**Powered walking trainer for the legs (lower limb exoskeleton)**

**Who and why**
- Rehabilitation clinics and university gait labs buy it from our catalogue. Patients with weak or paralysed legs practise walking in it on crutches, with one therapist behind them.
- Several patients share one unit, so it is refitted between sessions. The clinic's technician does repairs.

**Wearer**
- Up to 100 kg
- Hip to knee 380 to 450 mm, knee to ankle 390 to 470 mm, hips 310 to 380 mm broad
- Size set by hand without tools, in steps of 15 mm or finer

**Performance**
- A step every 3 s, for 1 hour on a charge
- Hip 20° back to 100° forward; knee straight to 100°
- Holds a limp leg straight out (equal to 6.6 kg at the foot)
- 48 V supply, 400 W rated drive power in all

**Safety**
- The therapist can stop it from behind.
- If power fails while walking, the knees must not fold. The therapist can then free them by hand.
- A sagging wearer puts 1,000 N into the body support. The therapist lifts with up to 600 N a hand.
- IEC 60601-1 and IEC 80601-2-78

**Size, mass, surroundings**
- 18 kg at most
- Passes a 750 mm doorway at its widest setting
- Indoors, 10 to 35 °C; sweat and daily wiping

**Business**
- 80 units a year
- Factory cost about €25,000, for a list price near €60,000
- Processes and suppliers are open.

**Design reasoning**

**What the walk asks of a joint**

The wearer's bones carry the body weight to the floor, and the frame supplies joint torque. If the frame carried the weight, 1,000 N would act 75 mm from the middle of each outside strut: 75 Nm of sideways bending all the way up the leg.

The gait keeps the standing knee within 5° of straight. On links of 450 and 470 mm the knee then lies 20 mm off the line from hip to ankle. Wearer and robot, about 120 kg, ask 1,177 N × 0.020 m = 24 Nm.

The limp leg sets the peak. With links of 400 and 380 mm, 6.6 kg at 838 mm is 54 Nm, and the robot's own leg adds an estimated 22 Nm. On the longest links asked for, the total is about 89 Nm.

Speed comes from the swinging knee, which bends about 45° in a fifth of a 3 s step. That is 75°/s on average and about 118°/s at the peak of a smooth move.

**Four drives, two sprung ankles**

Hips and knees are driven and the ankles are passive. Powered ankles would add two more motors, reducers and bearings, 1.3 kg of bought parts at the far end of the legs.

A spring lifts the toes with 78 N at 32.5 mm, or 2.5 Nm. An adjustable M10 thrust screw stops the shank's forward lean. With 1,000 N acting at the front of the toe tread, 172 mm ahead of the ankle, it takes 172 Nm / 27.5 mm = 6.3 kN.

**One drive, used four times**

A 100 W flat motor gives 0.32 Nm, 1.1 Nm at peak. It drives a size 25 strain wave set through a toothed belt. A motor straight on the reducer would save the belt, but the flat sets' ratios don't fit: 100:1 peaks at 81 Nm, short of 89, and 160:1 runs at 112°/s, short of 118. A belt of 40 to 49 teeth makes 122.5:1. At 74 % efficiency the joint has 29 Nm rated, 100 Nm peak and 147°/s. The reducer allows 110 Nm at peak.

The belt also puts the motor 89 mm down the link, beside the reducer. The joint is 91 mm thick from inner plate to cap. One crossed roller ring of 80 by 96 by 8 mm carries each output.

Hardened 6 mm pins in an arc slot stop the hip at 30° back and 120° forward, and the knee at 0° and 120°. At 53.5 mm radius, 100 Nm puts 1.9 kN on a pin.

**Knees that hold without power**

Each knee has a spring-applied brake of 1.32 Nm on the reducer's input. That equals 132 Nm at the joint, above the 110 Nm that the reducer allows. A thumb slide on the knee's cover opens it by hand. The hips have no brakes, which saves mass; after a stop their motors brake into a resistor.

**Fitting the next patient**

Sets of exchangeable links would need tools and a shelf of spares. Instead, each thigh and shank has a 40 by 20 mm hollow slider in acetal liners, with 110 mm of travel in 10 mm steps. A pressed latch draws the index pin. At full length 60 mm of slider stays in its housing. The ankle stop's full 172 Nm gives about 70 MPa across the section at an index hole, and about 205 MPa at the hole's rim. 6061 yields at about 275 MPa but endures only about 97 MPa of reversed stress, so its life under real steps must be worked out, and the walls thickened if it falls short.

Two 5 mm pins, 41 mm apart, tie the strut or sensor bar into each slider. Even the full 172 Nm would put 4.2 kN on each, 107 MPa in double shear.

At the pelvis, two L-shaped arms slide in one lined channel of the lumbar frame, held by spring plungers. Their index holes are 7.5 mm apart, since 10 mm a side would change a centred width by 20 mm, and 15 is allowed. Even 1,000 N sideways on one pin, 4.4 mm deep in its hole, would shear the 2.2 mm of metal between two holes at 1,000 N / (2 × 2.2 × 4.4 mm²) = 52 MPa, a quarter of what 6061 bears. Two 6 mm dowels, 34 mm apart, join each arm to its hip truss: 100 Nm puts 2.9 kN on each, or 104 MPa.

**Holding the body**

Padded cuffs, a waist belt and foot straps join wearer and frame. A seat band hangs between the trusses for a wearer who sags. It pulls at 55° below level, so 500 N a side is 610 N along the band, or about 200 N on each of the anchor's three M4 screws. Screws that face the pelvis are sunk, and pads cover the anchors.

The therapist's handles are 12 mm bars. With 600 N on one, each end takes 12 Nm of bending and 16 Nm of twist as a plain cantilever, about 115 MPa at the tapped end.

**Making 80 a year**

The cost aim decides the covers. There are eight shapes, needed 80 times a year each. At perhaps €8,000 a mould, tooling would add €800 to each robot in the first year. They are printed in PA12 powder with 2 mm walls, and the outer ones are painted.

Housings, plates, trusses and feet are milled from 7075, with pockets for mass and corner radii that a cutter can reach. Gear cases and flanges are turned, so their seats share one axis. Sliders share one extruded section and the thigh cuff shells have another, since a die costs far less than a mould. Flat lids and anchors are laser cut. The drives and one hip arm design serve both sides, which cuts set-ups and the clinic's spares.

**Power and wiring**

A 48 V, 264 Wh battery sits in the lumbar pack. Four motors at 8.4 A peak draw 33.6 A, within its 40 A. One 6.5 mm cable a leg carries power and data to the hip drive, and a second loop goes on to the knee. Each drive board lies under an aluminium cap that cools it through gap filler.

The stop button on top of the pack has two contacts. Each opens one of two solid-state switches in series.

**Assembly and service**

The output goes into its housing first, then the gear case. The wave generator completes the reducer and goes in while its shaft is turned. Slider, latch, motor, belt and board follow, then the covers. Legs are finished on the bench and dowelled and clamped to the hip arms. Outer covers lift off their cables through open slots, and the cuff pads peel out for washing.

**Check against the brief**

- Wearer sizes: met. Thigh 360 to 470 mm, shank 380 to 490 mm, and 296 to 386 mm between the hip pads.
- Hand setting: met, in 10 mm steps on the legs and 15 mm steps across the hips, 7.5 mm a side. The width plungers face the wearer's back, so width is set before the wearer steps in.
- 100 kg and step rate: met by calculation at the knee, 24 of 29 Nm rated and 118 of 147°/s. The hip's torque in walking is to be tested.
- Joint ranges: met, hip 30° back to 120° forward, knee 0° to 120°.
- Limp leg: to be tested, and for short holds only. The 89 Nm is three times the rated torque and 11 % under the peak, and the robot's share of it is an estimate. How long the motor can hold it without overheating must be worked out.
- Supply and power: met, 48 V and 4 × 100 W.
- One hour: missed once the battery has aged. At an estimated 250 W, which is still to be tested, it lasts 1.06 h when new, and a loss of 6 % already costs the hour. As many cells of size 21700 would hold 374 Wh, enough for 1.2 h at 80 % of new capacity. They need a case and a pack shell 16 mm deeper and add 0.6 kg. That makes 20.6 kg, too much to lift by hand while the legs are set, so the milled parts must become lighter first.
- Mass: missed. The estimate is 20 kg against 18. With the larger battery, 2.6 kg must come out of the milled parts and their stresses be worked out again; if they can spare only 0.6 kg, will the buyer accept 20 kg?
- Doorway: met, 592 mm over the caps and about 630 mm over the cable loops.
- Stop from behind: met by the button on the pack.
- Power failure: met for the standing leg. The knee brakes hold the 24 Nm asked, with the reducer's 110 Nm as the limit, and open by hand. A knee caught in mid-swing, at 72°, would be asked about 320 Nm under full weight, so an overhead harness must keep that weight off it; the harness has yet to be chosen and tried.
- Sagging and lifting loads: to be tested at the seams and handle sockets.
- Standards, temperature and wiping: to be tested.
- Volume: the processes suit 80 a year.
- Cost: not costed; parts and labour must be priced against the €25,000 before release. Printed covers, shared drives and common hip arms serve it.

Weak spots remain. Rising from a chair would ask an estimated 138 Nm a knee of a 100 kg wearer, more than drive or brake gives, so the arms must take about a third of the weight. Weak arms would let the wearer fall, so the instructions for use allow rising and sitting down only with a patient hoist that carries that third, which leaves 92 Nm a knee. That is only 8 % under the drive's peak and rests on an estimate, so the hoist's share must be set from measured knee torque; its sling has yet to be tried round the pack. The model below doesn't have the lighter milled parts, the larger battery or its deeper shell yet. Its release waits for these, for the buyer's word if 18 kg can't be reached, for the sling and the harness, and for the calculations, pricing and tests still open. The ankle's lean stop needs a key and a spanner; a hand knob and lock must replace them if it is reset between patients. The power board has yet to run at full current.

design.py (build123d, millimetres) builds the pieces and their assembly, and ends with product, the parts list, where each made piece names the folder of its shop programs. Its other words: bodies: what moves as one, the first standing still; joins: how the copies of a body hold; joints: a tree, each at 0 in the pose drawn; stops: copies that meet at the end of a range; loops: pins that close a linkage; couples: gears, screws, belts and cables; followers: pushed along until they touch; springs: their two ends; cables: drawn only; order: each copy with the way it comes from, and how far; show: about six seconds of the product at work; slings: cloth or cord fast to two bodies; carries: the load of its use; yearly: how many are made in a year; spec: the ratings, loads, sizes and flows of such a product; drives: what moves each axis; tools: tool points with their payload; balances: it walks, flies, swims or balances; tolerances: datums, sizes and fits that matter, by piece. Part 1 of 5:

FILE: design.py
"""Lower limb rehabilitation exoskeleton: four like drives, telescopic links, passive ankles and a lumbar pack.

Leg pieces are drawn for the left leg round their joint's axis: x to the rear, y up the link, z away from the wearer.
Pack pieces are drawn round the middle of the hip axis: x to the rear, y across, z up.
"""
import functools
import math
from collections import defaultdict, namedtuple

from build123d import *


# Skeleton
THIGH, SHANK, ANKLE_HEIGHT = 400, 380, 72
LINK_MIN, LINK_TRAVEL, INDEX_PITCH = {THIGH: 360, SHANK: 380}, 110, 10  # thigh 360 to 470, shank 380 to 490
LEG_Y, WIDTH_RANGE, WIDTH_PITCH = 201, (-30, 15), 7.5  # a side, so a centred width changes by 15
HIP_RANGE, KNEE_RANGE, ANKLE_RANGE = (-30, 120), (0, 120), (-15, 35)  # flexion
THIGH_LEAN, LEFT_SHANK_LEAN = {"left": 33.5, "right": -14.5}, -4  # forward of plumb
LEG_DROP = THIGH * math.cos(math.radians(THIGH_LEAN["left"])) + SHANK * math.cos(math.radians(LEFT_SHANK_LEAN))
SHANK_LEAN = {"left": LEFT_SHANK_LEAN,
              "right": -math.degrees(math.acos((LEG_DROP - THIGH * math.cos(math.radians(THIGH_LEAN["right"]))) / SHANK))}
HIP_HEIGHT = ANKLE_HEIGHT + LEG_DROP

# ISO metric screws; those in metal are set in thread locker, which also seals the drive's through holes
PITCH = {3: 0.5, 4: 0.7, 5: 0.8, 6: 1.0, 8: 0.75, 10: 1.5}
CLEARANCE = {3: 3.4, 4: 4.5, 5: 5.5, 6: 6.6}
CAP_HEAD, BUTTON_HEAD = {3: 5.5, 4: 7, 5: 8.5, 6: 10}, {3: 5.7, 4: 7.6, 5: 9.5, 6: 10.5}
CAP_KEY, LOW_KEY, SUNK_HEAD = {3: 2.5, 4: 3, 5: 4, 6: 5}, {3: 2, 4: 2.5, 5: 3, 6: 4}, 2.24
WASHER_T = 1.6
LEAD, TIGHT, SLIP = 0.5, 0.02, 0.03  # lead-in chamfer, press on dowels, play on pilots and on a dowel's free end
DOWEL_POSITION = 0.02  # position tolerance of dowel holes that are reamed as a pair in one set-up

# Output: crossed roller ring RA8008 and strain wave set CSD-25-100-2A
ROLLER_BORE, ROLLER_D, ROLLER_Z, ROLLER_TOP = 80, 96, 2, 10
INNER_SHOULDER_D, OUTER_SHOULDER_D, NIP = 86, 91, 0.2  # both presser flanges stand off by NIP, so their screws clamp the rings
SPLINE_D, SPLINE_PCD, SPLINE_Z, SPLINE_TOP = 85, 75, 17, 24
FLEX_D, FLEX_BOSS_D, FLEX_PCD, FLEX_Z, FLEX_BOSS_TOP = 63.5, 40, 32, 7, 10
WAVE_BORE, WAVE_PCD, WAVE_Z, WAVE_WEB_TOP = 24, 30, 17.5, 22
PLATE_Z, PLATE_TOP, OUTPUT_PCD, OUTPUT_PILOT_D, OUTPUT_PILOT = -11, -3, 72, 60, 2
FLANGE_POCKETS, FLANGE_WEB_Z, TOWER_WEB_Z, CASE_WEB_Z, RECESS_DEPTH = [(5, 12), (20, 27.5)], 5, 30, 21.2, 6  # inner and outer radius
RING_POCKET_ANGLES, RING_POCKET_ARC, RING_POCKET_W, RING_WEB_Z = (0, 60, 120, 180), 40, 6, 7.5
FLANGE_BAYS, CASE_BAYS, TOWER_BAYS = (34, 7, 28), (52.5, 7, 34), (20, 14, 68)  # pockets between screws: radius, width and arc
PLATE_POCKET, KNEE_POCKET_ARC, TRUSS_POCKET_ARCS = (50, 11), (188, 352), ((145, 270), (-15, 20))
STOP_R, STOP_PIN_D, STOP_SLOT_W, STOP_SLOT_DEPTH = 53.5, 6, 6.6, 5.5
STOP_SWEEP = HIP_RANGE[1] - HIP_RANGE[0]
HIP_PINS = [90 + STOP_SWEEP / 2 - HIP_RANGE[1]]
KNEE_PINS = [90 + STOP_SWEEP / 2 + KNEE_RANGE[0], 90 - STOP_SWEEP / 2 + KNEE_RANGE[1]]

# Input: a fixed 6801 and a floating 6800 with the knee's brake between them, seals 14 x 22 x 3 and 4 x 8 x 2, a DIN 471 circlip
RING_R, RING_TOP, CASE_PCD, CASE_FLANGE_TOP, CASE_R, CASE_TOP = 59, 20, 107, 25, 46.5, 31
TOWER_R, TOWER_TOP, O_RING_Z, O_GROOVE_D, O_GROOVE_W = 29, 36, 16.5, 93.7, 2.15
BALL_BORE, BALL_D, BALL_W, BALL_Z, BALL_SHOULDER_D, RETAINER_T = 12, 21, 5, 31, 18.6, 1
TOP_BALL_D, TOP_BALL_Z, BELL_WALL, BELL_T, BELL_R, BELL_PCD = 19, 52, 1.5, 2.5, 39.5, 72
SEAL_BORE, SEAL_D, SEAL_Z, SEAL_TOP, ROD_SEAL_D, ROD_SEAL_W, SHAFT_Z = 14, 22, 27, 30, 8, 2, 18.5
CLIP_Z, CLIP_GROOVE_D, CLIP_GROOVE_W = BALL_Z + BALL_W, 11.5, 1.1
SHAFT_D, SHAFT_TOP, SHAFT_BORE, SHAFT_FLANGE_D, SHAFT_FLANGE_TOP = 10, 64, 5, 37, 24.5
FLAT, BRAKE_FLAT_Z, PULLEY_FLAT_Z = 0.5, 39, 58
BRAKE_D, BRAKE_H, BRAKE_PCD, BRAKE_FOOT, BRAKE_Z, BRAKE_LEAD_TURN, BRAKE_LEAD_Z = 56, 14.5, 50, 3, TOWER_TOP + RETAINER_T, 168, 44
GEAR_LID_D, GEAR_LID_T, GEAR_LID_PCD, LID_RING_Z, LID_GROOVE_D, LID_GROOVE_W = 65, 2.5, 71, 28.7, 63.4, 1.3
BELL_Z, BELL_SLOT_TOP, BELL_SLOTS = CASE_TOP + GEAR_LID_T, 47, ((BRAKE_LEAD_TURN, 8), (90, 18))  # turn and width, for the brake's lead and lever
RELEASE_TURNS, RELEASE_Z, RELEASE_R, RELEASE_W, RELEASE_T, CAM_RING = (83, 97), 7.5, 59.5, 6, 3, (16.5, 20.5)
THUMB_STEM, THUMB_R, THUMB_W, THUMB_H, THUMB_T, THUMB_ARC = 7, 66, 10, 12, 1.5, 38
ROD_D, ROD_LENGTH, MAGNET_D, MAGNET_H, MAGNET_Z = 4, 68, 6, 2.5, 66.5

# Motor and HTD 3M belt stage
MOTOR_Y, MOTOR_D, MOTOR_H, MOTOR_PCD, MOTOR_SHAFT_D, MOTOR_SHOULDER_D, MOTOR_PILOT_D, ENCODER_H = -89, 57, 21, 49, 8, 10, 22, 3
BELT_PITCH, BELT_W, BELT_BACK, PITCH_LINE, MOTOR_TEETH, INPUT_TEETH = 3, 6, 1.2, 0.38, 40, 49
PULLEY_Z, PULLEY_H, PULLEY_FLANGE, GROOVE_R, GROOVE_DEPTH = 57.5, 9.5, 1.7, 1, 1.25
MOTOR_PULLEY_Z, PULLEY_BOSS_D, PULLEY_BOSS = 56.5, 12.8, PULLEY_Z - TOP_BALL_Z - BALL_W
PULLEY_WINDOWS, RETAINER_WINDOWS = {INPUT_TEETH: (27, 12), MOTOR_TEETH: (22, 9)}, (38, 14)  # lightening holes: pitch circle and diameter
WAVE_RATIO, MOTOR_TORQUE, MOTOR_PEAK, MOTOR_RPM, EFFICIENCY = 100, 0.32, 1.1, 3000, 0.74
RATIO = WAVE_RATIO * INPUT_TEETH / MOTOR_TEETH
BOARD_R, BOARD_T, BOARD_POST, BOARD_PCD, BOARD_HOLE = 52, 1.6, 40, 86, 3.2
BOARD_Z = CASE_TOP + BOARD_POST
DRIVE_SOCKETS = {"bus rear": (40, -12), "bus front": (-40, -12), "motor": (0, -35), "encoder": (0, 45),
                 "brake": (-44, 9), "gauge": (44, 9)}

# Link housing and slide
LINK_END, COLLAR_T, SLIDER_END = -233, 7, -280
GUIDE_HALF, GUIDE_TOP, GUIDE_START, CHANNEL_HALF, CHANNEL_FLOOR, CHANNEL_START, CHANNEL_R = 27.5, 26, -60, 21.5, 3, -58.5, 4.5
SLIDER_W, SLIDER_T, SLIDER_EDGE, SLIDE_PLAY, SLIDE_Z = 40, 20, 4, 0.15, 14.5
VOID_W, VOID_T, TENON, TENON_PLAY, TENON_PINS, TENON_PIN_D = 28, 14, 64, 0.3, (15, 56), 5
TENON_ROOT, TENON_WINDOW, MOUTH = 3.5, (26, 14), (35, 16)
LINER_LIP, OVERLAP, INDEX_Y, INDEX_D, INDEX_GRIP = 8.5, 60, -190, 6, 4.5
TRAVEL_SCREW, TRAVEL_SLOT_W, TRAVEL_SLOT_DEPTH = 5, 5.6, 3
SHEET, MOTOR_POST, FLOOR_WINDOW = 2.5, 25, ((-12, 12), (-195, -125))
LEAD_X, LEAD_Y, LEAD_D, LEAD_BUSH_D, LID_TAB = -11, -60.3, 1.5, 4.5, ((-16, 16), (-66, -55))  # the gauge's lead and its strain relief
COIL_R, COIL_TURNS, COIL_Y = 5, 11, (SLIDER_END + TENON + 16, -84)  # 365 of lead in a coil that opens from 76 to 226
WALL_X, LID_TOP = (GUIDE_HALF + CHANNEL_HALF) / 2, GUIDE_TOP + SHEET
MOTOR_FACE = LID_TOP + MOTOR_POST
POST_ROWS, LID_ROWS, COVER_ROWS, COLLAR_SCREW_Z = (MOTOR_Y + 24, MOTOR_Y - 24), (-170, -178, -219, -227), (-134, -208), 11
MOUNT_Y, MOUNT_PITCH, MOUNT_H, MOUNT_HALF, MOUNT_T = -95, 28, 40, 30, 10
MOUNT_PILOT_D, MOUNT_PILOT, LID_WINDOWS = 20, 3, [((-12, 12), ys) for ys in ((-155, -75), (-212, -183))]

# Latch
BUTTON_X, BUTTON_Y, BUTTON_H, BUTTON_R, BUTTON_SINK = (34, 48.5), (-141, -96), 16, 3, 2
PIVOT_X, PIVOT_Y, PIVOT_D, LATCH_Z, LEVER_T, LATCH_SWING = 33, -150, 4, 22, 6, 7.3
SPRING_Y, SPRING_D, SPRING_WIRE, SPRING_FREE, SPRING_SEATS, PEG_D = -124, 5, 0.6, 21, (3, 7), 3
LATCH_WINDOW = (BUTTON_Y[0] - 1, BUTTON_Y[1] + 2.5)
SPRING_FITTED = BUTTON_X[0] - GUIDE_HALF + sum(SPRING_SEATS)

# Covers
DISC_R, DISC_TOP, DISC_EDGE, COVER_WALL, INNER_T, COVER_PLAY, LEDGE_ANGLES = 62.5, 79, 5, 2, 2, 0.3, (60, 120, 180)
CAP_D, CAP_Z, CAP_T, CAP_BOSS_D, CAP_OPENING_D, HEAT_PAD_T = 98, 78, 2, 50, 90, 1.5
INNER_HOLE_D, INNER_HOLES = 5, {"thigh": [(0, -190), (-10, -134), (10, -134)], "shank": [(0, -190)]}
ARM_CROWN, ARM_EDGE, BULGE_X, BULGE_TOP, BUMP_TOP = 2, 8, 47.5, 29, 50
ARM_ROWS = [(-38, 46, 71), (-53, 35.5, 71), (-68, 32.2, 71), (-83, 31.6, 71), (-98, 31.5, 71), (-113, 31.4, 70.5),
            (-128, 31.2, 68), (-143, 31, 63.5), (-158, 30.8, 58), (-173, 30.7, 52), (-188, 30.5, 47),
            (-203, 30.4, 43.5), (-218, 30.3, 41), (LINK_END, 30.2, 40)]  # y, half width, height
BULGE = {"thigh": [(15, -50), (15, -230), (33, -230, 4), (BULGE_X, -218, 8), (BULGE_X, -76, 40), (60, -50)],
         "shank": [(15, -71), (15, -212), (33, -212, 4), (BULGE_X, -201, 8), (BULGE_X, -80, 8), (35, -71, 4)]}
BUMP = [(20, 32), (20, -64), (50, -64, 12), (74, -48, 12), (74, 14, 9), (53, 32)]
CABLE_D, BUSH_D, BUSH_L, BUSH_NOSE = 6.5, 12.7, 8, 6.5
CABLE_POST_SIDES = {"thigh": (-9.5, 9.5), "shank": (-9.5, 8)}  # the shank's post ends where the cover closes in on the housing
CABLE_PORTS = {"thigh": [((65.5, 21.5, 39), (0.64, 0.77, 0)), ((37, -222, 9), (0, -1, 0))],
               "shank": [((35.5, -57, 40), (1, 0, 0))]}  # mouth and outward direction

# Thigh sensor, knee plate and shank strut
SENSOR_W, SENSOR_T, SENSOR_EDGE, SENSOR_RUN_OUT, KNEE_BLOCK_W, KNEE_BLOCK_Y = 38, 18, 3, 7, 48, (65, 86)
STRUT_W, STRUT_EDGE, STRUT_SHOULDER, TONGUE_T = 35, 3, 21, 18
HUB, KEEL_W, KEEL_L, KEEL_R = 14, 9.5, 37, 4.5
GAUGE_W, GAUGE_L, GAUGE_Y, GAUGE_FLOOR, GAUGE_LEAD_X = 22, 24, -15, -4.5, 7
KNEE_NECK = [(-38, 40), (38, 40), (34, 62, 5), (24, 66, 3.5), (24, 86, 2), (-24, 86, 2), (-24, 66, 3.5), (-34, 62, 5)]
JOINT_PAD, JOINT_PAD_Y = (40, 90, 4), -10

# Cuffs and seat band
CUFF_H, CUFF_PAD_T, CLOTH_T, STRAP_T, STRAP_W, BINDING_W = 100, 8, 1, 1.5, 50, 7
SHELL_T, SHELL_H, SHELL_ARC, SHELL_TURN = 4, 56, 100, {"thigh": -35, "shank": 0}
SHELL_FOOT, SHELL_SWELL, SHELL_BLEND, SHELL_SCREW_X, SHELL_SINK = 42, 2.5, -34, 14, 3.5  # the thigh shell's foot and thickened back
LAP_W, LAP_ARC, LAP_TURN, SEAM_TURN = 40, 220, -91, 2  # the tongue lets a cuff out by 150
CUFF_BAR, CUFF_BAR_ROWS, CUFF_BAR_TURNS = (16, 46, 3), (-13, 13), {"thigh": (-42, 15), "shank": (-42, 42)}
CUFF_R, CUFF_ARC, CUFF_Y = {"thigh": 73, "shank": 63}, 358, {"thigh": 73, "shank": -89}
CUFF_FACING, CUFF_CLOSURE = {"thigh": 0, "shank": -90}, {"thigh": -130, "shank": 200}  # saddle and buckle, in degrees from outward toward the rear
SADDLE_W, SADDLE_H, SADDLE_T, SADDLE_PITCH, SADDLE_DROP = 40, 44, 3, 18, {"thigh": 9, "shank": 6}
SHIN_X, SHIN_RIB_X, SHIN_RAIL_H, SHIN_CUFF_Z, SHIN_HEAD_H = (-80, -68), (-57, -47), 30, -81, 54
SHIN_FOOT_X, SHIN_FOOT_T, SHIN_GUSSET = -32, 11, 12
SHIN_STUD = (SHIN_X[0], 0, -45)
BAND_T, BAND_REAR, BAND_BEND, BAND_Z, BAND_HALF = 4, 127, 30, (-140, -47), LEG_Y + PLATE_Z
ANCHOR_T, ANCHOR_SLOT, ANCHOR_BAR, WEBBING_T = BAND_T, 4.5, 9, 2  # slotted plates that take the sewn loops of seat band and waist belt
HANGER_TURN, HANGER_W, HANGER_R, HANGER_LAP, BAND_CORNER_X = -55, 38, 66, 60, 67
BAND_ANCHOR_R, BAND_ANCHOR_W, BAND_ANCHOR_SCREWS = (34, HANGER_R + ANCHOR_BAR), 50, [(43, 0), (49, -16), (49, 16)]  # along and across the hanger
WAIST_ANCHOR_X, WAIST_ANCHOR_H, WAIST_ANCHOR_SCREWS = (33, 82), 60, [(42, -7), (42, 7), (54, 0)]
HIP_PAD_T, FLANK_PAD, BELLY_PAD = 8, (34, 76, 10), (10, 220, 80)
WAIST_W, WAIST_LAP, WAIST_REAR, WAIST_BEND = 50, 75, 99, 10

# Ankle and foot
ANKLE_PIN_D, BUSH_SEAT_D, FORK_Z, ANKLE_Z, ANKLE_X, SKIRT_Z = 12, 14, (4.4, 24.6), (-2.6, 31.6), (-30, 39), 29
BLOCK_X, BLOCK_TOP, BLOCK_PLAY, BLOCK_STROKE, FINGER_TOP, FORK_FLOOR = (-7, 26), -40, 0.15, 9, -28, (-18, -11)
LIFT_D, LIFT_WIRE, LIFT_COILS, LIFT_FREE, LIFT_BORE_DEPTH = 12, 1.6, 13, 56, 30  # the spring that lifts the toes
LIFT_FITTED = LIFT_BORE_DEPTH + BLOCK_STROKE
# The stance stop, a thrust screw whose swivel pad meets the keel: set from 5 to 16 degrees of lean, or wound back to free the ankle
STANCE_D, STANCE_L, STANCE_Y, STANCE_PAD_D, STANCE_LEAST, STANCE_FREE_X, STANCE_NUT = 10, 35, -27.5, 6, 5, 28.5, (16, 5)
STANCE_LEAN = math.degrees(math.atan2(STRUT_W / 2 - KEEL_W, STRUT_SHOULDER + KEEL_L))  # the usual setting, 8 degrees, where the keel's flank is upright
TOE_X, HEEL_X, FOOT_W, HEEL_W, FOOT_Z, FOOT_T, SOLE_T, TREAD_T = -192, 82, 110, 88, -61, 10, 2, 2
TOE_TREAD_X, HEEL_TREAD_X, TREAD_W = (-172, -140), 62, 80
FOOT_TOP = FOOT_T + SOLE_T + TREAD_T - ANKLE_HEIGHT
LIFT_Y = (BLOCK_TOP + FOOT_TOP) / 2
FOOT_SKIN, FOOT_POCKETS = 2.5, [(-184, -159, 30), (-153, -88, 42), (14, 72, 30)]  # from x, to x, reach from the middle
FOOT_ROOT_R, HEEL_NOTCH = 10, 3.5  # the front root of the footplate's tab, and the heel cup's room beside the tab
HEEL_WALL, HEEL_BEND, HEEL_EDGE, HEEL_SCREW_X, FOOT_SCREW_X, FOOT_SCREW_Z = 5, 22, 0.8, {1: (-43, 47), -1: (-40, -11, 18, 47)}, (-23, 32.5), (9.5, 22)
HEEL_SIDE = [(-48, -68, 3), (53, -68, 3), (53, -50, 14), (82, -32), (72, -23, 3), (82, -15), (77, -1, 3), (62, -6, 15),
             (26, -42, 35), (-6, -42, 6), (-22, -17, 8), (-34, -28, 6), (-35, -44, 6), (-42, -55), (-48, -57, 2)]
INSTEP_PIVOT, INSTEP_LEAN, INSTEP_LEG, INSTEP_W, INSTEP_T = (-22, -32), 49, 17, 16, 2
INSTEP_END_R, INSTEP_ARC, LADDER_SHIFT, LADDER_TAIL, RATCHET_TURN, RATCHET_ROWS = 6, 105, 3, 45, 58, (-3.5, 3.5)
INSTEP_R, INSTEP_PAD_T, INSTEP_PAD_W, INSTEP_PAD_ARC = HEEL_W / 2 + HEEL_WALL, 6, (28, 48), 164

# Hip truss, clamp and arm
TRUSS = [(-27.5, 40), (36, 40), (40, 54, 4), (61, 54, 2), (61, 84, 4), (68, 89, 2), (68, 166, 3), (12, 166, 14), (-27.5, 126, 16)]
TRUSS_WINDOWS = [[(-15, 128, 2), (18, 116, 2), (18, 162, 3)], [(-20, 123, 2), (-20, 95, 2), (21, 107, 2)]]
BELT_SLOT, TRUSS_CRANK, TRUSS_CRANK_Y = (29, 128, 48, 7), 6, 76
TRUSS_Z, TRUSS_TOP = PLATE_Z + TRUSS_CRANK, PLATE_TOP + TRUSS_CRANK
ARM_Y, ARM_H, ARM_T, ARM_BAR, ARM_CORNER, ARM_INNER_END = 127, 50, 12, 13, 22, 38
ARM_LINER_T, ARM_LINER_LIP, ARM_CORE_D, ARM_CORES = 1.5, 12, 9, (8, 20, 32)
ARM_CHANNEL = ARM_BAR + 2 * ARM_LINER_T
CLAMP_X, CLAMP_H, CLAMP_T, CLAMP_RIB, LOCK_X, LOCK_Y, CLAMP_SLOT = (34, 68), 78, 22.5, (10, 2), 59, 9, (58, -20, 12, 3.6)
CLAMP_NIP, ARM_DOWEL_D, ARM_DOWELS = 0.5, 6, [(45, -17), (45, 17)]  # the clamp stands off the truss by CLAMP_NIP

# Pack
PACK_HALF, PACK_Z, PACK_R, PAD_X, BACK_X, FRAME_X, SHELL_X = 150, (44, 202), 6, 110, 116, 142, 153
PACK_H = PACK_Z[1] - PACK_Z[0]
RAIL_X, RAIL_H, RAIL_HALF, FRAME_LID_T, PLUNGER_Y, PLUNGER_PIN, WELL_D, WIDTH_STOP_Z = 162, 72, 144, 5, 100, 5, 60, 22
PLUNGER_THREAD, RESISTOR, RESISTOR_Y, RESISTOR_PITCH, RESISTOR_FOOT = 6, (28, 49, 15), 120, (21.4, 39.7), 2.5
SHELL_HALF, SHELL_SIDE_X, SHELL_REAR_X, SHELL_CORNER, SHELL_EDGE, SHELL_SLOPE, PACK_WALL, BACK_WALL = 148, 232, 256, 18, 6, 12, 2, 2.5
FRAME_BAYS, FRAME_BAY_Z = ((3, 58), (70, 130)), ((50, 90), (164, 196))
BACK_RIB_T, BACK_RIB_Z, BACK_RIB_GAP = 2, (ARM_Y - 23, ARM_Y + 23), 44  # the ribs end square, short of the finger wells
TAB_X, TAB_Z, TAB_Y, TAB_W, UNDER_HOLE_Y = 148.5, (79, 188), (137, 145), 10, 64  # the upper screw stands clear above the handle's socket
HANDLE_D, HANDLE_Z, HANDLE_BEND, HANDLE_NOTCH = 12, (62, 170), 20, 30.5
HANDLE_Y, HANDLE_SOCKET, HANDLE_FOOT, HANDLE_LEG, HANDLE_SPLAY = 141, 7, 14, 22, 70  # 40 of finger room beside the shell
HANDLE_SEAT_D, HANDLE_SPREAD = HANDLE_D + 0.2, 0.8  # the bent bar's ends may lie this much closer or further apart
VENT_END, VENT_PITCH, VENT_TURN, VENT_W, VENT_LENGTHS = (201, 135.5), 4.5, -18, 2, (23, 23, 23, 23, 23, 15, 15)
CHARGE_AT, POWER_AT, STOP_AT, LEG_SOCKET_AT = (174, 125), (194.5, 117), (197, -118), (165, 112)
PLUG_DROP, PLUG_NOSE, STOP_WALL = 20, 16, 4
TRAY_T, TRAY_HALF, TRAY_Z, TRAY_END_X, TRAY_BEND, BATTERY, BATTERY_X = 2, 100, (49, 190), 236, 2, (72, 200, 64), 167
TRAY_WINDOW_X, TRAY_WINDOW_HALF, TRAY_BACK_WINDOWS = (178, 226), 75, [((-75, 75), (62, 88)), ((-70, -28), (102, 178)), ((4, 70), (102, 178))]
STANDOFF_H, STANDOFF_D, POWER_BOARD, POWER_BOARD_AT, COMPUTER, COMPUTER_AT = 8, 4.2, (108, 70), (44, 153), (85, 56), (-56, 146)
MAIN_FUSE_AT = (-16, -28)
POWER_SOCKETS = {"battery": (-36, -28), "left leg": (44, 10), "right leg": (44, -16), "charger": (-47, -14), "resistor": (36, 28),
                 "computer": (-30, 30), "stop": (-8, 30), "switch": (-48, 14)}

X, Y, Z = Vector(1, 0, 0), Vector(0, 1, 0), Vector(0, 0, 1)
BASE = (Align.CENTER, Align.CENTER, Align.MIN)
HANG = (Align.CENTER, Align.CENTER, Align.MAX)


# Hole tables: mouths, the way in, and sizes
Holes = namedtuple("Holes", "points way d depth through tap tap_depth ream sink bore flat", defaults=(False, 0, 0, False, 0, None, False))


def tapped(size, points, way, depth, through=False):
    return Holes(points, way, round(size - PITCH[size], 1), depth + (0 if through else 3 * PITCH[size]), through, size, depth)


def clear(size, points, way, depth, sunk=False, bore=None):
    return Holes(points, way, CLEARANCE[size], depth, True, sink=SUNK_HEAD * size * sunk, bore=bore)


def reamed(d, points, way, depth, through=True):
    return Holes(points, way, d, depth, through, ream=True, sink=d + 0.6)


def on_circle(pcd, angles, z):
    return [(pcd / 2 * math.cos(math.radians(a)), pcd / 2 * math.sin(math.radians(a)), z) for a in angles]


def on_hanger(along, aside):
    """A place on a hip truss, measured from the hip axis along the seat band's hanger."""
    return tuple(Vector(along, aside).rotate(Axis.Z, HANGER_TURN))[:2]


def spaced(count, first=0.0):
    return [first + 360 * k / count for k in range(count)]


def in_walls(rows, z):
    return [(s * WALL_X, y, z) for y in rows for s in (-1, 1)]


def at_level(points, z):
    return [(x, y, z) for x, y, _ in points]


def across(x, ys, zs):
    return [(x, s * y, z) for y in ys for s in (-1, 1) for z in zs]


def corners(size, inset=4):
    return [(a * (size[0] / 2 - inset), b * (size[1] / 2 - inset)) for a in (-1, 1) for b in (-1, 1)]


def link_range(link):
    return [LINK_MIN[link] - link, LINK_MIN[link] + LINK_TRAVEL - link]


def slider_length(link):
    return LINK_END + OVERLAP + link_range(link)[1] - SLIDER_END


def index_rows(link):
    return [INDEX_Y - SLIDER_END + link_range(link)[0] + step for step in range(0, LINK_TRAVEL + 1, INDEX_PITCH)]


def tip_radius(teeth):
    return teeth * BELT_PITCH / math.tau - PITCH_LINE


def screw_angles(teeth):
    """A pulley's two set screws, in the grooves that lie nearest to a right angle."""
    return [90 + s * 360 * round(teeth / 8) / teeth for s in (-1, 1)]


def screw_ways(teeth):
    return [X.rotate(Axis.Z, angle) for angle in screw_angles(teeth)]


OUTPUT_SCREWS = on_circle(OUTPUT_PCD, spaced(4, -15) + spaced(4, 15), PLATE_Z)
FLEX_SCREWS = on_circle(FLEX_PCD, spaced(9, 90), FLEX_BOSS_TOP)
SPLINE_SCREWS = on_circle(SPLINE_PCD, spaced(12, 15), SPLINE_Z)
CASE_SCREWS = on_circle(CASE_PCD, spaced(6, 30), CASE_FLANGE_TOP)
WAVE_SCREWS = on_circle(WAVE_PCD, spaced(4, 45), SHAFT_FLANGE_TOP)
GEAR_LID_SCREWS = on_circle(GEAR_LID_PCD, spaced(2), BELL_Z)
BELL_SCREWS = on_circle(BELL_PCD, (60, 120, 210, 330), BELL_Z + BELL_T)
BRAKE_LEAD_WAY, RELEASE_WAY = X.rotate(Axis.Z, BRAKE_LEAD_TURN), X.rotate(Axis.Z, RELEASE_TURNS[0])
BRAKE_SCREWS = on_circle(BRAKE_PCD, spaced(3, 30), BRAKE_Z + BRAKE_FOOT)
MOTOR_SCREWS = on_circle(MOTOR_PCD, spaced(4), 0)
BOARD_POSTS = on_circle(BOARD_PCD, spaced(3, 30), CASE_TOP)
MOUNT_SCREWS = in_walls((-MOUNT_PITCH / 2, MOUNT_PITCH / 2), -MOUNT_T)
KNEE_BLOCK_MID, SENSOR_REACH = sum(KNEE_BLOCK_Y) / 2, THIGH + SLIDER_END
KNEE_SCREWS, KNEE_DOWELS = [(s * 10, KNEE_BLOCK_MID, PLATE_TOP) for s in (-1, 1)], [(s * 19.5, KNEE_BLOCK_MID, PLATE_TOP) for s in (-1, 1)]
SADDLE_ROWS = (-SADDLE_PITCH / 2, SADDLE_PITCH / 2)
THIGH_CUFF_Y = CUFF_Y["thigh"] - SADDLE_DROP["thigh"]
THIGH_CUFF_SCREWS = [(0, y) for y in SADDLE_ROWS] + [(s * SHELL_SCREW_X, 0) for s in (-1, 1)]
SHIN_SCREWS = [(sum(SHIN_X) / 2, s * 8, 0) for s in (-1, 1)] + [(SHIN_FOOT_X - 7, 0, 0)]
CHEEK_SCREWS = [(x, y, ANKLE_Z[0]) for x, y in ((-22, -34), (31, -38.5))]
CHEEK_DOWELS = [(-17, -23, ANKLE_Z[0])]  # locates the cheek and takes the ankle pin's pull
FOOT_SCREWS = [(x, FOOT_TOP, z) for x in FOOT_SCREW_X for z in FOOT_SCREW_Z]
CHEEK_T = FORK_Z[0] - ANKLE_Z[0]
BAND_SCREWS = [(*on_hanger(*p), PLATE_Z - ANCHOR_T) for p in BAND_ANCHOR_SCREWS]
WAIST_SCREWS = [(x, ARM_Y + y, TRUSS_Z - ANCHOR_T) for x, y in WAIST_ANCHOR_SCREWS]
BAND_TAB = [(BAND_CORNER_X, BAND_Z[0]), *[on_hanger(BAND_ANCHOR_R[1], s * BAND_ANCHOR_W / 2) for s in (-1, 1)], (BAND_CORNER_X, BAND_Z[1])]
CLAMP_SCREWS = [(x, s * 31, CLAMP_NIP) for x in (43, 59) for s in (-1, 1)]
HEEL_SCREWS = {s: [(x, FOOT_TOP - FOOT_T / 2, FOOT_Z + s * HEEL_W / 2) for x in HEEL_SCREW_X[s]] for s in (-1, 1)}
RAIL_ROWS = (ARM_Y - RAIL_H / 2 + 5, ARM_Y + RAIL_H / 2 - 5)
HANDLE_SCREWS, HANDLE_HALF = across(FRAME_X, [HANDLE_Y], HANDLE_Z), (HANDLE_Z[1] - HANDLE_Z[0]) / 2
RESISTOR_SCREWS = [(RAIL_X, RESISTOR_Y + s * RESISTOR_PITCH[0] / 2, ARM_Y + s * RESISTOR_PITCH[1] / 2) for s in (-1, 1)]
FRAME_LID_SCREWS, BACK_SCREWS, TRAY_SCREWS = across(FRAME_X, (45, 135), RAIL_ROWS), across(FRAME_X, (64,), (62, 184)), across(RAIL_X, (80,), RAIL_ROWS)
STANDOFFS = [(at[0] + a, at[1] + b) for size, at in ((POWER_BOARD, POWER_BOARD_AT), (COMPUTER, COMPUTER_AT)) for a, b in corners(size)]
BATTERY_SCREWS = [p for x in (180, 226) for p in across(x, (92,), TRAY_Z[:1])]

HOUSING_HOLES = [
    tapped(4, at_level(CASE_SCREWS, RING_TOP), -Z, 8.5),
    tapped(3, in_walls(POST_ROWS + LID_ROWS, GUIDE_TOP), -Z, 7),
    tapped(3, [(PIVOT_X, PIVOT_Y, LATCH_Z - LEVER_T / 2)], -Z, 7),
    clear(3, in_walls(COVER_ROWS, GUIDE_TOP), -Z, GUIDE_TOP),
    tapped(3, [(x, MOUNT_Y + y, 0) for x, y, _ in MOUNT_SCREWS], Z, 7),
    tapped(3, in_walls([LINK_END], COLLAR_SCREW_Z), Y, 7),
    reamed(INDEX_D, [(GUIDE_HALF, INDEX_Y, SLIDE_Z)], -X, GUIDE_HALF - CHANNEL_HALF),
    tapped(TRAVEL_SCREW, [(-GUIDE_HALF, INDEX_Y, SLIDE_Z)], X, GUIDE_HALF - CHANNEL_HALF, True),
    Holes([(GUIDE_HALF, SPRING_Y, LATCH_Z)], -X, SPRING_D + 0.3, SPRING_SEATS[0])]
GUIDE_LID_HOLES = [clear(3, in_walls(LID_ROWS, SHEET), -Z, SHEET)]  # cap screws of class 12.9, set to 2.1 Nm, tie the channel's walls
CASE_HOLES = [
    clear(4, CASE_SCREWS, -Z, CASE_FLANGE_TOP - RING_TOP),
    tapped(3, at_level(SPLINE_SCREWS + BELL_SCREWS + GEAR_LID_SCREWS, CASE_TOP), -Z, CASE_TOP - SPLINE_TOP, True),
    tapped(3, BOARD_POSTS, -Z, CASE_TOP - SPLINE_TOP)]
GEAR_LID_HOLES = [
    clear(3, GEAR_LID_SCREWS, -Z, GEAR_LID_T, sunk=True),
    clear(3, at_level(BELL_SCREWS, BELL_Z), -Z, GEAR_LID_T),
    tapped(3, at_level(BRAKE_SCREWS, TOWER_TOP), -Z, TOWER_TOP - SEAL_Z, True)]
BELL_HOLES = [clear(3, BELL_SCREWS, -Z, BELL_T)]
FLANGE_HOLES = [
    tapped(4, at_level(FLEX_SCREWS, PLATE_TOP - OUTPUT_PILOT), Z, FLEX_Z - PLATE_TOP + OUTPUT_PILOT, True),
    tapped(4, at_level(OUTPUT_SCREWS, PLATE_TOP + NIP), Z, 9.5),
    reamed(ROD_D - TIGHT, [(0, 0, FLEX_Z)], -Z, FLEX_Z + ROD_LENGTH - MAGNET_Z, False)]
SHAFT_HOLES = [clear(3, WAVE_SCREWS, -Z, SHAFT_FLANGE_TOP - WAVE_WEB_TOP)]
OUTPUT_HOLES = clear(4, OUTPUT_SCREWS, Z, PLATE_TOP - PLATE_Z, sunk=True)
KNEE_PLATE_HOLES = [
    OUTPUT_HOLES,
    reamed(STOP_PIN_D - TIGHT, on_circle(2 * STOP_R, KNEE_PINS + [180 - a for a in KNEE_PINS], PLATE_TOP), -Z, PLATE_TOP - PLATE_Z),
    tapped(6, KNEE_SCREWS, -Z, PLATE_TOP - PLATE_Z, True),
    reamed(4 - TIGHT, KNEE_DOWELS, -Z, PLATE_TOP - PLATE_Z),
    tapped(4, [(x, THIGH_CUFF_Y + y, PLATE_TOP) for x, y in THIGH_CUFF_SCREWS], -Z, PLATE_TOP - PLATE_Z, True)]
TRUSS_HOLES = [
    OUTPUT_HOLES,
    reamed(STOP_PIN_D - TIGHT, on_circle(2 * STOP_R, HIP_PINS, PLATE_TOP), -Z, PLATE_TOP - PLATE_Z),
    clear(6, [(x, ARM_Y + y, TRUSS_Z) for x, y, _ in CLAMP_SCREWS], Z, TRUSS_TOP - TRUSS_Z, sunk=True),
    tapped(5, [(LOCK_X, ARM_Y - LOCK_Y, TRUSS_TOP)], -Z, TRUSS_TOP - TRUSS_Z, True),
    reamed(ARM_DOWEL_D - TIGHT, [(x, ARM_Y + y, TRUSS_TOP) for x, y in ARM_DOWELS], -Z, TRUSS_TOP - TRUSS_Z),
    tapped(4, at_level(BAND_SCREWS, PLATE_TOP), -Z, PLATE_TOP - PLATE_Z, True),
    tapped(4, at_level(WAIST_SCREWS, TRUSS_TOP), -Z, TRUSS_TOP - TRUSS_Z, True)]
BAND_ANCHOR_HOLES, WAIST_ANCHOR_HOLES = ([clear(4, [(x, y, 0) for x, y in places], Z, ANCHOR_T, sunk=True)] for places in (BAND_ANCHOR_SCREWS, WAIST_ANCHOR_SCREWS))
CLAMP_HOLES = [tapped(6, CLAMP_SCREWS, Z, 13.5), clear(5, [(LOCK_X, -LOCK_Y, CLAMP_T)], -Z, CLAMP_T - ARM_T, sunk=True)]
ARM_HOLES = [
    Holes([(FRAME_X + ARM_CHANNEL / 2, (ARM_H - SLIDE_PLAY) / 2, ARM_INNER_END - LEG_Y + along) for along in ARM_CORES], -Y, ARM_CORE_D, ARM_H - SLIDE_PLAY, True),
    reamed(ARM_DOWEL_D + SLIP, [(x, y, TRUSS_TOP + ARM_T) for x, y in ARM_DOWELS], -Z, ARM_T),
    clear(5, [(LOCK_X, s * LOCK_Y, TRUSS_TOP + ARM_T) for s in (-1, 1)], -Z, ARM_T),
    Holes([(FRAME_X + ARM_LINER_T + SLIDE_PLAY / 2, 0, PLUNGER_Y - LEG_Y - WIDTH_RANGE[0] - k * WIDTH_PITCH) for k in range(int((WIDTH_RANGE[1] - WIDTH_RANGE[0]) / WIDTH_PITCH) + 1)], X, PLUNGER_PIN + 0.3, 7)]
COLLAR_HOLES = [clear(3, in_walls([-COLLAR_T], COLLAR_SCREW_Z), Y, COLLAR_T)]
LATCH_HOLES = [reamed(PIVOT_D, [(PIVOT_X, PIVOT_Y, LEVER_T / 2)], -Z, LEVER_T), Holes([(BUTTON_X[0], SPRING_Y, 0)], X, SPRING_D + 0.3, SPRING_SEATS[1])]
INDEX_PIN_HOLES = [Holes([(0, 4, PIVOT_X - GUIDE_HALF)], -Y, PEG_D - TIGHT, 8, True, ream=True)]
TENON_HOLES = reamed(TENON_PIN_D - TIGHT, [(0, y, (VOID_T - TENON_PLAY) / 2) for y in TENON_PINS], -Z, VOID_T - SLIDE_PLAY)
SENSOR_HOLES = [
    TENON_HOLES,
    clear(6, [(x, y - SENSOR_REACH, SLIDER_T / 2 + 1) for x, y, _ in KNEE_SCREWS], -Z, SLIDE_Z + SLIDER_T / 2 + 1 - PLATE_TOP, bore=(11, 6)),
    reamed(4 + SLIP, [(x, y - SENSOR_REACH, z - SLIDE_Z) for x, y, z in KNEE_DOWELS], Z, 10, False)]
STRUT_HOLES = [TENON_HOLES, reamed(BUSH_SEAT_D, [(0, -SHANK - SLIDER_END, TONGUE_T / 2)], -Z, TONGUE_T)]
MOUNT_HOLES = clear(3, MOUNT_SCREWS, Z, MOUNT_T, sunk=True)
SHIN_ARM_HOLES = [MOUNT_HOLES, clear(6, SHIN_SCREWS, -Z, MOUNT_T)]
SHIN_RAIL_HOLES = [tapped(6, at_level(SHIN_SCREWS[:2], -MOUNT_T), -Z, 13), tapped(6, at_level(SHIN_SCREWS[2:], -MOUNT_T), -Z, SHIN_FOOT_T, True),
                   tapped(4, [(SHIN_X[0], y, SHIN_CUFF_Z) for y in SADDLE_ROWS] + [SHIN_STUD], X, SHIN_X[1] - SHIN_X[0], True)]
BRACKET_HOLES = [reamed(ANKLE_PIN_D, [(0, 0, FORK_Z[1])], Z, ANKLE_Z[1] - FORK_Z[1]), reamed(4 + SLIP, at_level(CHEEK_DOWELS, FORK_Z[0]), Z, 10, False),
                 tapped(5, at_level(CHEEK_SCREWS, FORK_Z[0]), Z, 11), tapped(5, FOOT_SCREWS, Y, 10),
                 tapped(STANCE_D, [(ANKLE_X[1], STANCE_Y, SLIDE_Z)], -X, 17, True)]
CHEEK_HOLES = [reamed(ANKLE_PIN_D, [(0, 0, CHEEK_T / 2)], -Z, CHEEK_T),  # sunk on both faces, it serves either foot
               reamed(4 - TIGHT, at_level(CHEEK_DOWELS, CHEEK_T / 2), -Z, CHEEK_T),
               *[clear(5, at_level(CHEEK_SCREWS, s * CHEEK_T / 2), Z * -s, CHEEK_T, sunk=True) for s in (1, -1)]]
BLOCK_HOLES = [Holes([(BLOCK_X[0], LIFT_Y, 0)], X, LIFT_D + 0.5, LIFT_BORE_DEPTH, flat=True)]
FOOTPLATE_HOLES = [clear(5, [(x, y - FOOT_T, z) for x, y, z in FOOT_SCREWS], Y, FOOT_T, sunk=True),
                   *[tapped(4, HEEL_SCREWS[s], Z * -s, 9) for s in (-1, 1)]]
FRAME_HOLES = [tapped(4, FRAME_LID_SCREWS, X, 9), tapped(4, BACK_SCREWS, X, SHELL_X - FRAME_X, True), tapped(4, TRAY_SCREWS, -X, 9.5),
               tapped(3, RESISTOR_SCREWS, -X, RAIL_X - FRAME_X - ARM_CHANNEL, True),
               tapped(4, across(TAB_X, (UNDER_HOLE_Y,), PACK_Z[:1]), Z, 6),
               clear(6, across(SHELL_X, [HANDLE_Y], HANDLE_Z[:1]), -X, SHELL_X - FRAME_X, bore=(HANDLE_SEAT_D, HANDLE_SOCKET)),
               clear(6, across(SHELL_X, [HANDLE_Y], HANDLE_Z[1:]), -X, SHELL_X - FRAME_X),
               *[clear(3, [(TAB_X, s * PACK_HALF, z) for z in TAB_Z], Y * -s, PACK_HALF - TAB_Y[1], sunk=True) for s in (-1, 1)]]
HANDLE_HOLES = [tapped(6, [(0, 0, s * HANDLE_HALF) for s in (-1, 1)], X, 13.5)]
FRAME_LID_HOLES = [tapped(8, [(s * PLUNGER_Y, 0, 0) for s in (-1, 1)], Z, FRAME_LID_T, True),
                   tapped(4, [(s * PLUNGER_Y, t * WIDTH_STOP_Z, 0) for s in (-1, 1) for t in (-1, 1)], Z, FRAME_LID_T, True)]
TRAY_HOLES = [clear(4, TRAY_SCREWS, X, TRAY_T), Holes([(RAIL_X, *p) for p in STANDOFFS], X, STANDOFF_D, TRAY_T, True), clear(4, BATTERY_SCREWS, Z, TRAY_T)]
STRAP_HOLES = [clear(3, [Vector(0, y, INSTEP_R + INSTEP_T).rotate(Axis.Y, RATCHET_TURN) for y in RATCHET_ROWS], -Z.rotate(Axis.Y, RATCHET_TURN), 2 * INSTEP_T)]
LINER_HOLES = [Holes([(SLIDER_W / 2, INDEX_Y, 0)], X, INDEX_D + 0.5, CHANNEL_HALF - SLIDER_W / 2, True)]
WIDTH_LINER_HOLES = [clear(4, across(FRAME_X, [PLUNGER_Y], [WIDTH_STOP_Z]), X, ARM_LINER_T)]
CUFF_BAR_HOLES = [clear(4, [(0, y, 0) for y in CUFF_BAR_ROWS], Z, CUFF_BAR[2], sunk=True)]
SADDLE_HOLES = [clear(4, [(0, y, 0) for y in SADDLE_ROWS], -Z, SADDLE_T + 1)]


def slider_holes(link):
    return [Holes([((SLIDER_W - SLIDE_PLAY) / 2, y, 0) for y in index_rows(link)], -X, INDEX_D + 0.2, (SLIDER_W - VOID_W) / 2, True, sink=INDEX_D + 0.8),
            reamed(TENON_PIN_D + SLIP, [(0, y, (SLIDER_T - SLIDE_PLAY) / 2) for y in TENON_PINS], -Z, SLIDER_T)]


def pulley_holes(teeth, bore):
    pcd, d = PULLEY_WINDOWS[teeth]
    return [Holes(on_circle(pcd, spaced(4), PULLEY_H), -Z, d, PULLEY_H + d / 3, True),
            *[tapped(3, [way * tip_radius(teeth) + Z * PULLEY_H / 2], -way, tip_radius(teeth) - bore / 2 + 1, True) for way in screw_ways(teeth)]]


def shell_radius(link):
    return CUFF_R[link] + STRAP_T + SHELL_T


# Turned sections: radius, height, and a chamfer on that corner
CASE_SECTION = [
    (OUTER_SHOULDER_D / 2, ROLLER_TOP), ((ROLLER_D - SLIP) / 2, ROLLER_TOP, LEAD),
    ((ROLLER_D - SLIP) / 2, O_RING_Z - O_GROOVE_W / 2), (O_GROOVE_D / 2, O_RING_Z - O_GROOVE_W / 2),
    (O_GROOVE_D / 2, O_RING_Z + O_GROOVE_W / 2), ((ROLLER_D - SLIP) / 2, O_RING_Z + O_GROOVE_W / 2),
    ((ROLLER_D - SLIP) / 2, RING_TOP + NIP), (RING_R, RING_TOP + NIP), (RING_R, CASE_FLANGE_TOP, LEAD), (CASE_R, CASE_FLANGE_TOP),
    (CASE_R, CASE_TOP, LEAD), (GEAR_LID_D / 2, CASE_TOP, LEAD), (GEAR_LID_D / 2, SPLINE_TOP),
    (SPLINE_D / 2, SPLINE_TOP), (SPLINE_D / 2, ROLLER_TOP + 5, LEAD), (OUTER_SHOULDER_D / 2, ROLLER_TOP + 5)]
GEAR_LID_SECTION = [
    (SEAL_D / 2, SEAL_Z, LEAD), ((GEAR_LID_D - TIGHT) / 2, SEAL_Z, 0.3),
    ((GEAR_LID_D - TIGHT) / 2, LID_RING_Z - LID_GROOVE_W / 2), (LID_GROOVE_D / 2, LID_RING_Z - LID_GROOVE_W / 2),
    (LID_GROOVE_D / 2, LID_RING_Z + LID_GROOVE_W / 2), ((GEAR_LID_D - TIGHT) / 2, LID_RING_Z + LID_GROOVE_W / 2),
    ((GEAR_LID_D - TIGHT) / 2, CASE_TOP), (BELL_R, CASE_TOP), (BELL_R, BELL_Z), (TOWER_R - SLIP / 2, BELL_Z), (TOWER_R - SLIP / 2, TOWER_TOP, 0.3),
    (BALL_D / 2, TOWER_TOP, 0.3), (BALL_D / 2, BALL_Z), (BALL_SHOULDER_D / 2, BALL_Z), (BALL_SHOULDER_D / 2, SEAL_TOP), (SEAL_D / 2, SEAL_TOP)]
FLANGE_SECTION = [
    (0, PLATE_TOP - OUTPUT_PILOT), ((OUTPUT_PILOT_D - SLIP) / 2, PLATE_TOP - OUTPUT_PILOT, LEAD), ((OUTPUT_PILOT_D - SLIP) / 2, PLATE_TOP + NIP),
    ((ROLLER_BORE + 0.01) / 2, PLATE_TOP + NIP, LEAD), ((ROLLER_BORE + 0.01) / 2, ROLLER_TOP), (INNER_SHOULDER_D / 2, ROLLER_TOP),
    (INNER_SHOULDER_D / 2, ROLLER_TOP + 2, LEAD), (33, ROLLER_TOP + 2, LEAD), (33, FLEX_Z + 1.5),
    (FLEX_BOSS_D / 2, FLEX_Z + 1.5, 0.3), (FLEX_BOSS_D / 2, FLEX_Z), (0, FLEX_Z)]
CLAMP_RING_SECTION = [(ROLLER_BORE / 2 + 0.05, PLATE_TOP), (INNER_SHOULDER_D / 2, PLATE_TOP),
                      (INNER_SHOULDER_D / 2, ROLLER_Z, 0.3), (ROLLER_BORE / 2 + 0.05, ROLLER_Z, 0.3)]

SHAFT_SECTION = [
    (SHAFT_BORE / 2, SHAFT_Z + ROD_SEAL_W), (ROD_SEAL_D / 2, SHAFT_Z + ROD_SEAL_W), (ROD_SEAL_D / 2, SHAFT_Z, 0.3),
    ((WAVE_BORE - TIGHT) / 2, SHAFT_Z, LEAD), ((WAVE_BORE - TIGHT) / 2, WAVE_WEB_TOP),
    (SHAFT_FLANGE_D / 2, WAVE_WEB_TOP), (SHAFT_FLANGE_D / 2, SHAFT_FLANGE_TOP, 0.3), (SEAL_BORE / 2, SHAFT_FLANGE_TOP),
    (SEAL_BORE / 2, BALL_Z, 0.3), ((BALL_BORE + 0.01) / 2, BALL_Z), ((BALL_BORE + 0.01) / 2, CLIP_Z), (CLIP_GROOVE_D / 2, CLIP_Z),
    (CLIP_GROOVE_D / 2, CLIP_Z + CLIP_GROOVE_W), ((BALL_BORE + 0.01) / 2, CLIP_Z + CLIP_GROOVE_W), ((BALL_BORE + 0.01) / 2, TOP_BALL_Z, 0.3),
    ((SHAFT_D + 0.01) / 2, TOP_BALL_Z), ((SHAFT_D + 0.01) / 2, TOP_BALL_Z + BALL_W), ((SHAFT_D - TIGHT) / 2, PULLEY_Z),
    ((SHAFT_D - TIGHT) / 2, SHAFT_TOP, LEAD), (SHAFT_BORE / 2, SHAFT_TOP)]
BELL_SECTION = [
    (TOWER_R, BELL_Z, 0.3), (BELL_R, BELL_Z, 0.3), (BELL_R, BELL_Z + BELL_T, 0.3), (TOWER_R + BELL_WALL, BELL_Z + BELL_T),
    (TOWER_R + BELL_WALL, TOP_BALL_Z + BELL_T, 1), (TOP_BALL_D / 2 + 3, TOP_BALL_Z + BELL_T), (TOP_BALL_D / 2 + 3, PULLEY_Z - 1, 0.3),
    (TOP_BALL_D / 2, PULLEY_Z - 1, 0.3), (TOP_BALL_D / 2, TOP_BALL_Z, 0.3), (TOWER_R, TOP_BALL_Z)]
MAGNET_CUP_SECTION = [(ROD_D / 2 + 0.05, -2), (4, -2), (4, MAGNET_H, 0.3), (MAGNET_D / 2 + 0.05, MAGNET_H), (MAGNET_D / 2 + 0.05, 0), (ROD_D / 2 + 0.05, 0)]
CAP_SECTION = [(0, BOARD_Z + BOARD_T + HEAT_PAD_T), (CAP_BOSS_D / 2, BOARD_Z + BOARD_T + HEAT_PAD_T, LEAD), (CAP_BOSS_D / 2, CAP_Z),
               (CAP_D / 2, CAP_Z, 0.3), (CAP_D / 2, CAP_Z + CAP_T, 1), (0, CAP_Z + CAP_T)]
INDEX_TIP = SLIDER_W / 2 - INDEX_GRIP - GUIDE_HALF
INDEX_PIN_SECTION = [(0, INDEX_TIP), ((INDEX_D - 0.04) / 2, INDEX_TIP, LEAD), ((INDEX_D - 0.04) / 2, 0), (4, 0), (4, 10, LEAD), (0, 10)]
ANKLE_PIN_SECTION = [(0, ANKLE_Z[0]), ((ANKLE_PIN_D - SLIP) / 2, ANKLE_Z[0], LEAD), ((ANKLE_PIN_D - SLIP) / 2, ANKLE_Z[1]),
                     (7.5, ANKLE_Z[1]), (7.5, ANKLE_Z[1] + 2, 0.8), (0, ANKLE_Z[1] + 2)]
ANKLE_PIN_HOLES = [tapped(6, [(0, 0, ANKLE_Z[0])], Z, 11)]


# Features that many pieces share
def outline(points):
    """A face through (x, y) corners; a third number rounds that corner."""
    area = sum(a[0] * b[1] - b[0] * a[1] for a, b in zip(points, points[1:] + points[:1]))
    face = Face(Wire.make_polygon([p[:2] for p in (points if area > 0 else points[::-1])]))
    for x, y, radius in (p for p in points if len(p) == 3):
        face = face.fillet_2d(radius, [face.vertices().sort_by_distance((x, y, 0))[0]])
    return face


def span(xs, ys, radius=0):
    """A rectangle between two x and two y."""
    return outline([(x, y, radius) if radius else (x, y) for x, y in ((xs[0], ys[0]), (xs[1], ys[0]), (xs[1], ys[1]), (xs[0], ys[1]))])


def arc_slot(radius, width, start, end):
    """A slot that runs round the origin between two angles."""
    with BuildSketch(mode=Mode.PRIVATE) as slot:
        SlotArc(Edge.make_circle(radius, start_angle=start, end_angle=end), width)
    return slot.sketch


def chamfered(section):
    """The corners of a turned section, with its chamfers drawn out."""
    points = []
    for before, corner, after in zip(section[-1:] + section[:-1], section, section[1:] + section[:1]):
        here = Vector(corner[:2])
        points += [here + (Vector(other[:2]) - here).normalized() * corner[2] for other in (before, after)] if len(corner) == 3 else [here]
    return [(p.X, p.Y) for p in points]


def level(z):
    return Plane.XY.offset(z)


def plan(y):
    """The plane across a link at y. Its axes are x and z, and it faces down the link."""
    return Plane.XZ.offset(-y)


def upright(x):
    """The plane across the pack at x. Its axes are y and z, and it faces the rear."""
    return Plane.YZ.offset(x)


def drill(table):
    """Cuts a table of holes into the part that is being built."""
    for holes in table:
        with Locations(*[Plane(p, z_dir=holes.way) for p in holes.points]):
            Cylinder(holes.d / 2, holes.depth, align=BASE, mode=Mode.SUBTRACT)
            if holes.tap:
                Cylinder(holes.tap / 2, holes.tap_depth, align=BASE, mode=Mode.SUBTRACT)
            if holes.sink:
                Cone(holes.sink / 2, holes.d / 2, (holes.sink - holes.d) / 2, align=BASE, mode=Mode.SUBTRACT)
            if holes.bore:
                Cylinder(holes.bore[0] / 2, holes.bore[1], align=BASE, mode=Mode.SUBTRACT)


def turned(section, holes=()):
    with BuildPart() as piece:
        with BuildSketch(Plane.XZ):
            add(outline(chamfered(section)))
        revolve(axis=Axis.Z)
        drill(holes)
    return piece.part


def ring(bore, outside, height, z=0):
    return turned([(bore / 2, z), (outside / 2, z), (outside / 2, z + height), (bore / 2, z + height)])


def pocketed(blank, bays, angles, floor, face, rings=()):
    """A turned piece with lightening pockets milled into one face: bays between its screws, and whole rings."""
    radius, width, arc = bays
    with BuildPart() as piece:
        add(blank)
        with BuildSketch(level(floor)):
            for inner, outer in sorted(rings, reverse=True):
                Circle(outer)
                Circle(inner, mode=Mode.SUBTRACT)
            add([arc_slot(radius, width, angle - arc / 2, angle + arc / 2) for angle in angles])
        extrude(amount=face - floor, mode=Mode.SUBTRACT)
    return piece.part


def other_hand(left, about=Plane.YZ):
    with BuildPart() as right:
        add(left)
        mirror(about=about, mode=Mode.REPLACE)
    return right.part


def on_radius(sketch, radius):
    """The corners where an outline leaves a joint's disc."""
    return [v for v in sketch.vertices() if abs(math.hypot(v.X, v.Y) - radius) < 0.01 and abs(v.Y) > 1]


# The drive, four times
def paddle(grow=0):
    """The outline of a link housing."""
    with BuildSketch(mode=Mode.PRIVATE) as shape:
        Circle(RING_R + grow)
        add(span((-GUIDE_HALF - grow, GUIDE_HALF + grow), (LINK_END, 0)))
        fillet(on_radius(shape, RING_R + grow), 8 - grow)
    return shape.sketch


@functools.cache
def make_left_link_housing():
    # Ring for the output bearing, and the channel in which the slider runs
    with BuildPart() as housing:
        with BuildSketch():
            add(paddle())
        extrude(amount=RING_TOP)
        with BuildSketch(level(RING_TOP)):
            add(span((-GUIDE_HALF, GUIDE_HALF), (LINK_END, GUIDE_START)))
        extrude(amount=GUIDE_TOP - RING_TOP)
        with BuildSketch():  # lug for the latch
            flank = [(WALL_X, 16), (GUIDE_HALF, 16), (GUIDE_HALF, 9, 8), (PIVOT_X + 4, 3, 3.5)]
            add(outline([(p[0], PIVOT_Y + s * p[1], *p[2:]) for s in (1, -1) for p in flank[::s]]))
        extrude(amount=LATCH_Z - LEVER_T / 2)
        with BuildSketch(level(CHANNEL_FLOOR)):  # channel
            add(span((-CHANNEL_HALF, CHANNEL_HALF), (LINK_END - 10, CHANNEL_START), CHANNEL_R))
        extrude(amount=GUIDE_TOP, mode=Mode.SUBTRACT)
        with BuildSketch():  # lightening window, and the seat of the shin arm's pilot
            add(span(*FLOOR_WINDOW, 8))
            with Locations((0, MOUNT_Y)):
                Circle(MOUNT_PILOT_D / 2)
        extrude(amount=CHANNEL_FLOOR, mode=Mode.SUBTRACT)
        with BuildSketch(Plane.XZ):  # seat 96 H7 of the RA8008
            add(outline([(0, 0), (OUTER_SHOULDER_D / 2, 0), (OUTER_SHOULDER_D / 2, ROLLER_Z), (ROLLER_D / 2, ROLLER_Z),
                         (ROLLER_D / 2, RING_TOP - LEAD), (ROLLER_D / 2 + LEAD, RING_TOP), (0, RING_TOP)]))
        revolve(axis=Axis.Z, mode=Mode.SUBTRACT)
        sweep_angle = STOP_SWEEP - math.degrees((STOP_SLOT_W - STOP_PIN_D) / STOP_R)
        with BuildSketch():  # slot of the stop pins
            SlotArc(Edge.make_circle(STOP_R, start_angle=90 - sweep_angle / 2, end_angle=90 + sweep_angle / 2), STOP_SLOT_W)
        extrude(amount=STOP_SLOT_DEPTH, mode=Mode.SUBTRACT)
        with BuildSketch(level(RING_WEB_Z)):  # lightening pockets between the screws
            for angle in RING_POCKET_ANGLES:
                SlotArc(Edge.make_circle(CASE_PCD / 2, start_angle=angle - RING_POCKET_ARC / 2, end_angle=angle + RING_POCKET_ARC / 2), RING_POCKET_W)
        extrude(amount=RING_TOP, mode=Mode.SUBTRACT)
        drill(HOUSING_HOLES)
    return housing.part


def make_right_link_housing():
    return other_hand(make_left_link_housing())


def make_gear_case():
    # Seat of the circular spline, open above so that the mesh is seen and the wave generator goes in last; its spigot clamps the output bearing
    return pocketed(turned(CASE_SECTION, CASE_HOLES), CASE_BAYS, spaced(6), CASE_WEB_Z, CASE_FLANGE_TOP)


def make_gear_lid():
    # Piloted in the gear case, it carries the input shaft's seal and 6801 bearing, and the knee's brake
    return pocketed(turned(GEAR_LID_SECTION, GEAR_LID_HOLES), TOWER_BAYS, spaced(3, 90), TOWER_WEB_Z, TOWER_TOP)


def make_bearing_bell():
    # Piloted on the gear lid, it carries the 6800 bearing just under the belt
    blank = turned(BELL_SECTION, BELL_HOLES)
    with BuildPart() as bell:
        add(blank)
        with BuildSketch(level(BELL_Z)):  # slots, open to the rim, that pass over the brake's lead and lever
            for turn, width in BELL_SLOTS:
                add(span((0, RING_R), (-width / 2, width / 2)), rotation=turn)
        extrude(amount=BELL_SLOT_TOP - BELL_Z, mode=Mode.SUBTRACT)
    return bell.part


def release_way(width, near, far):
    """What a bar of this width sweeps between two radii, as the brake's lever swings."""
    first, last = RELEASE_TURNS
    points = [Vector(r, s * width / 2).rotate(Axis.Z, turn) for r, s, turn in ((near, -1, first), (far, -1, first), (far, 1, last), (near, 1, last))]
    return outline([(p.X, p.Y) for p in points])
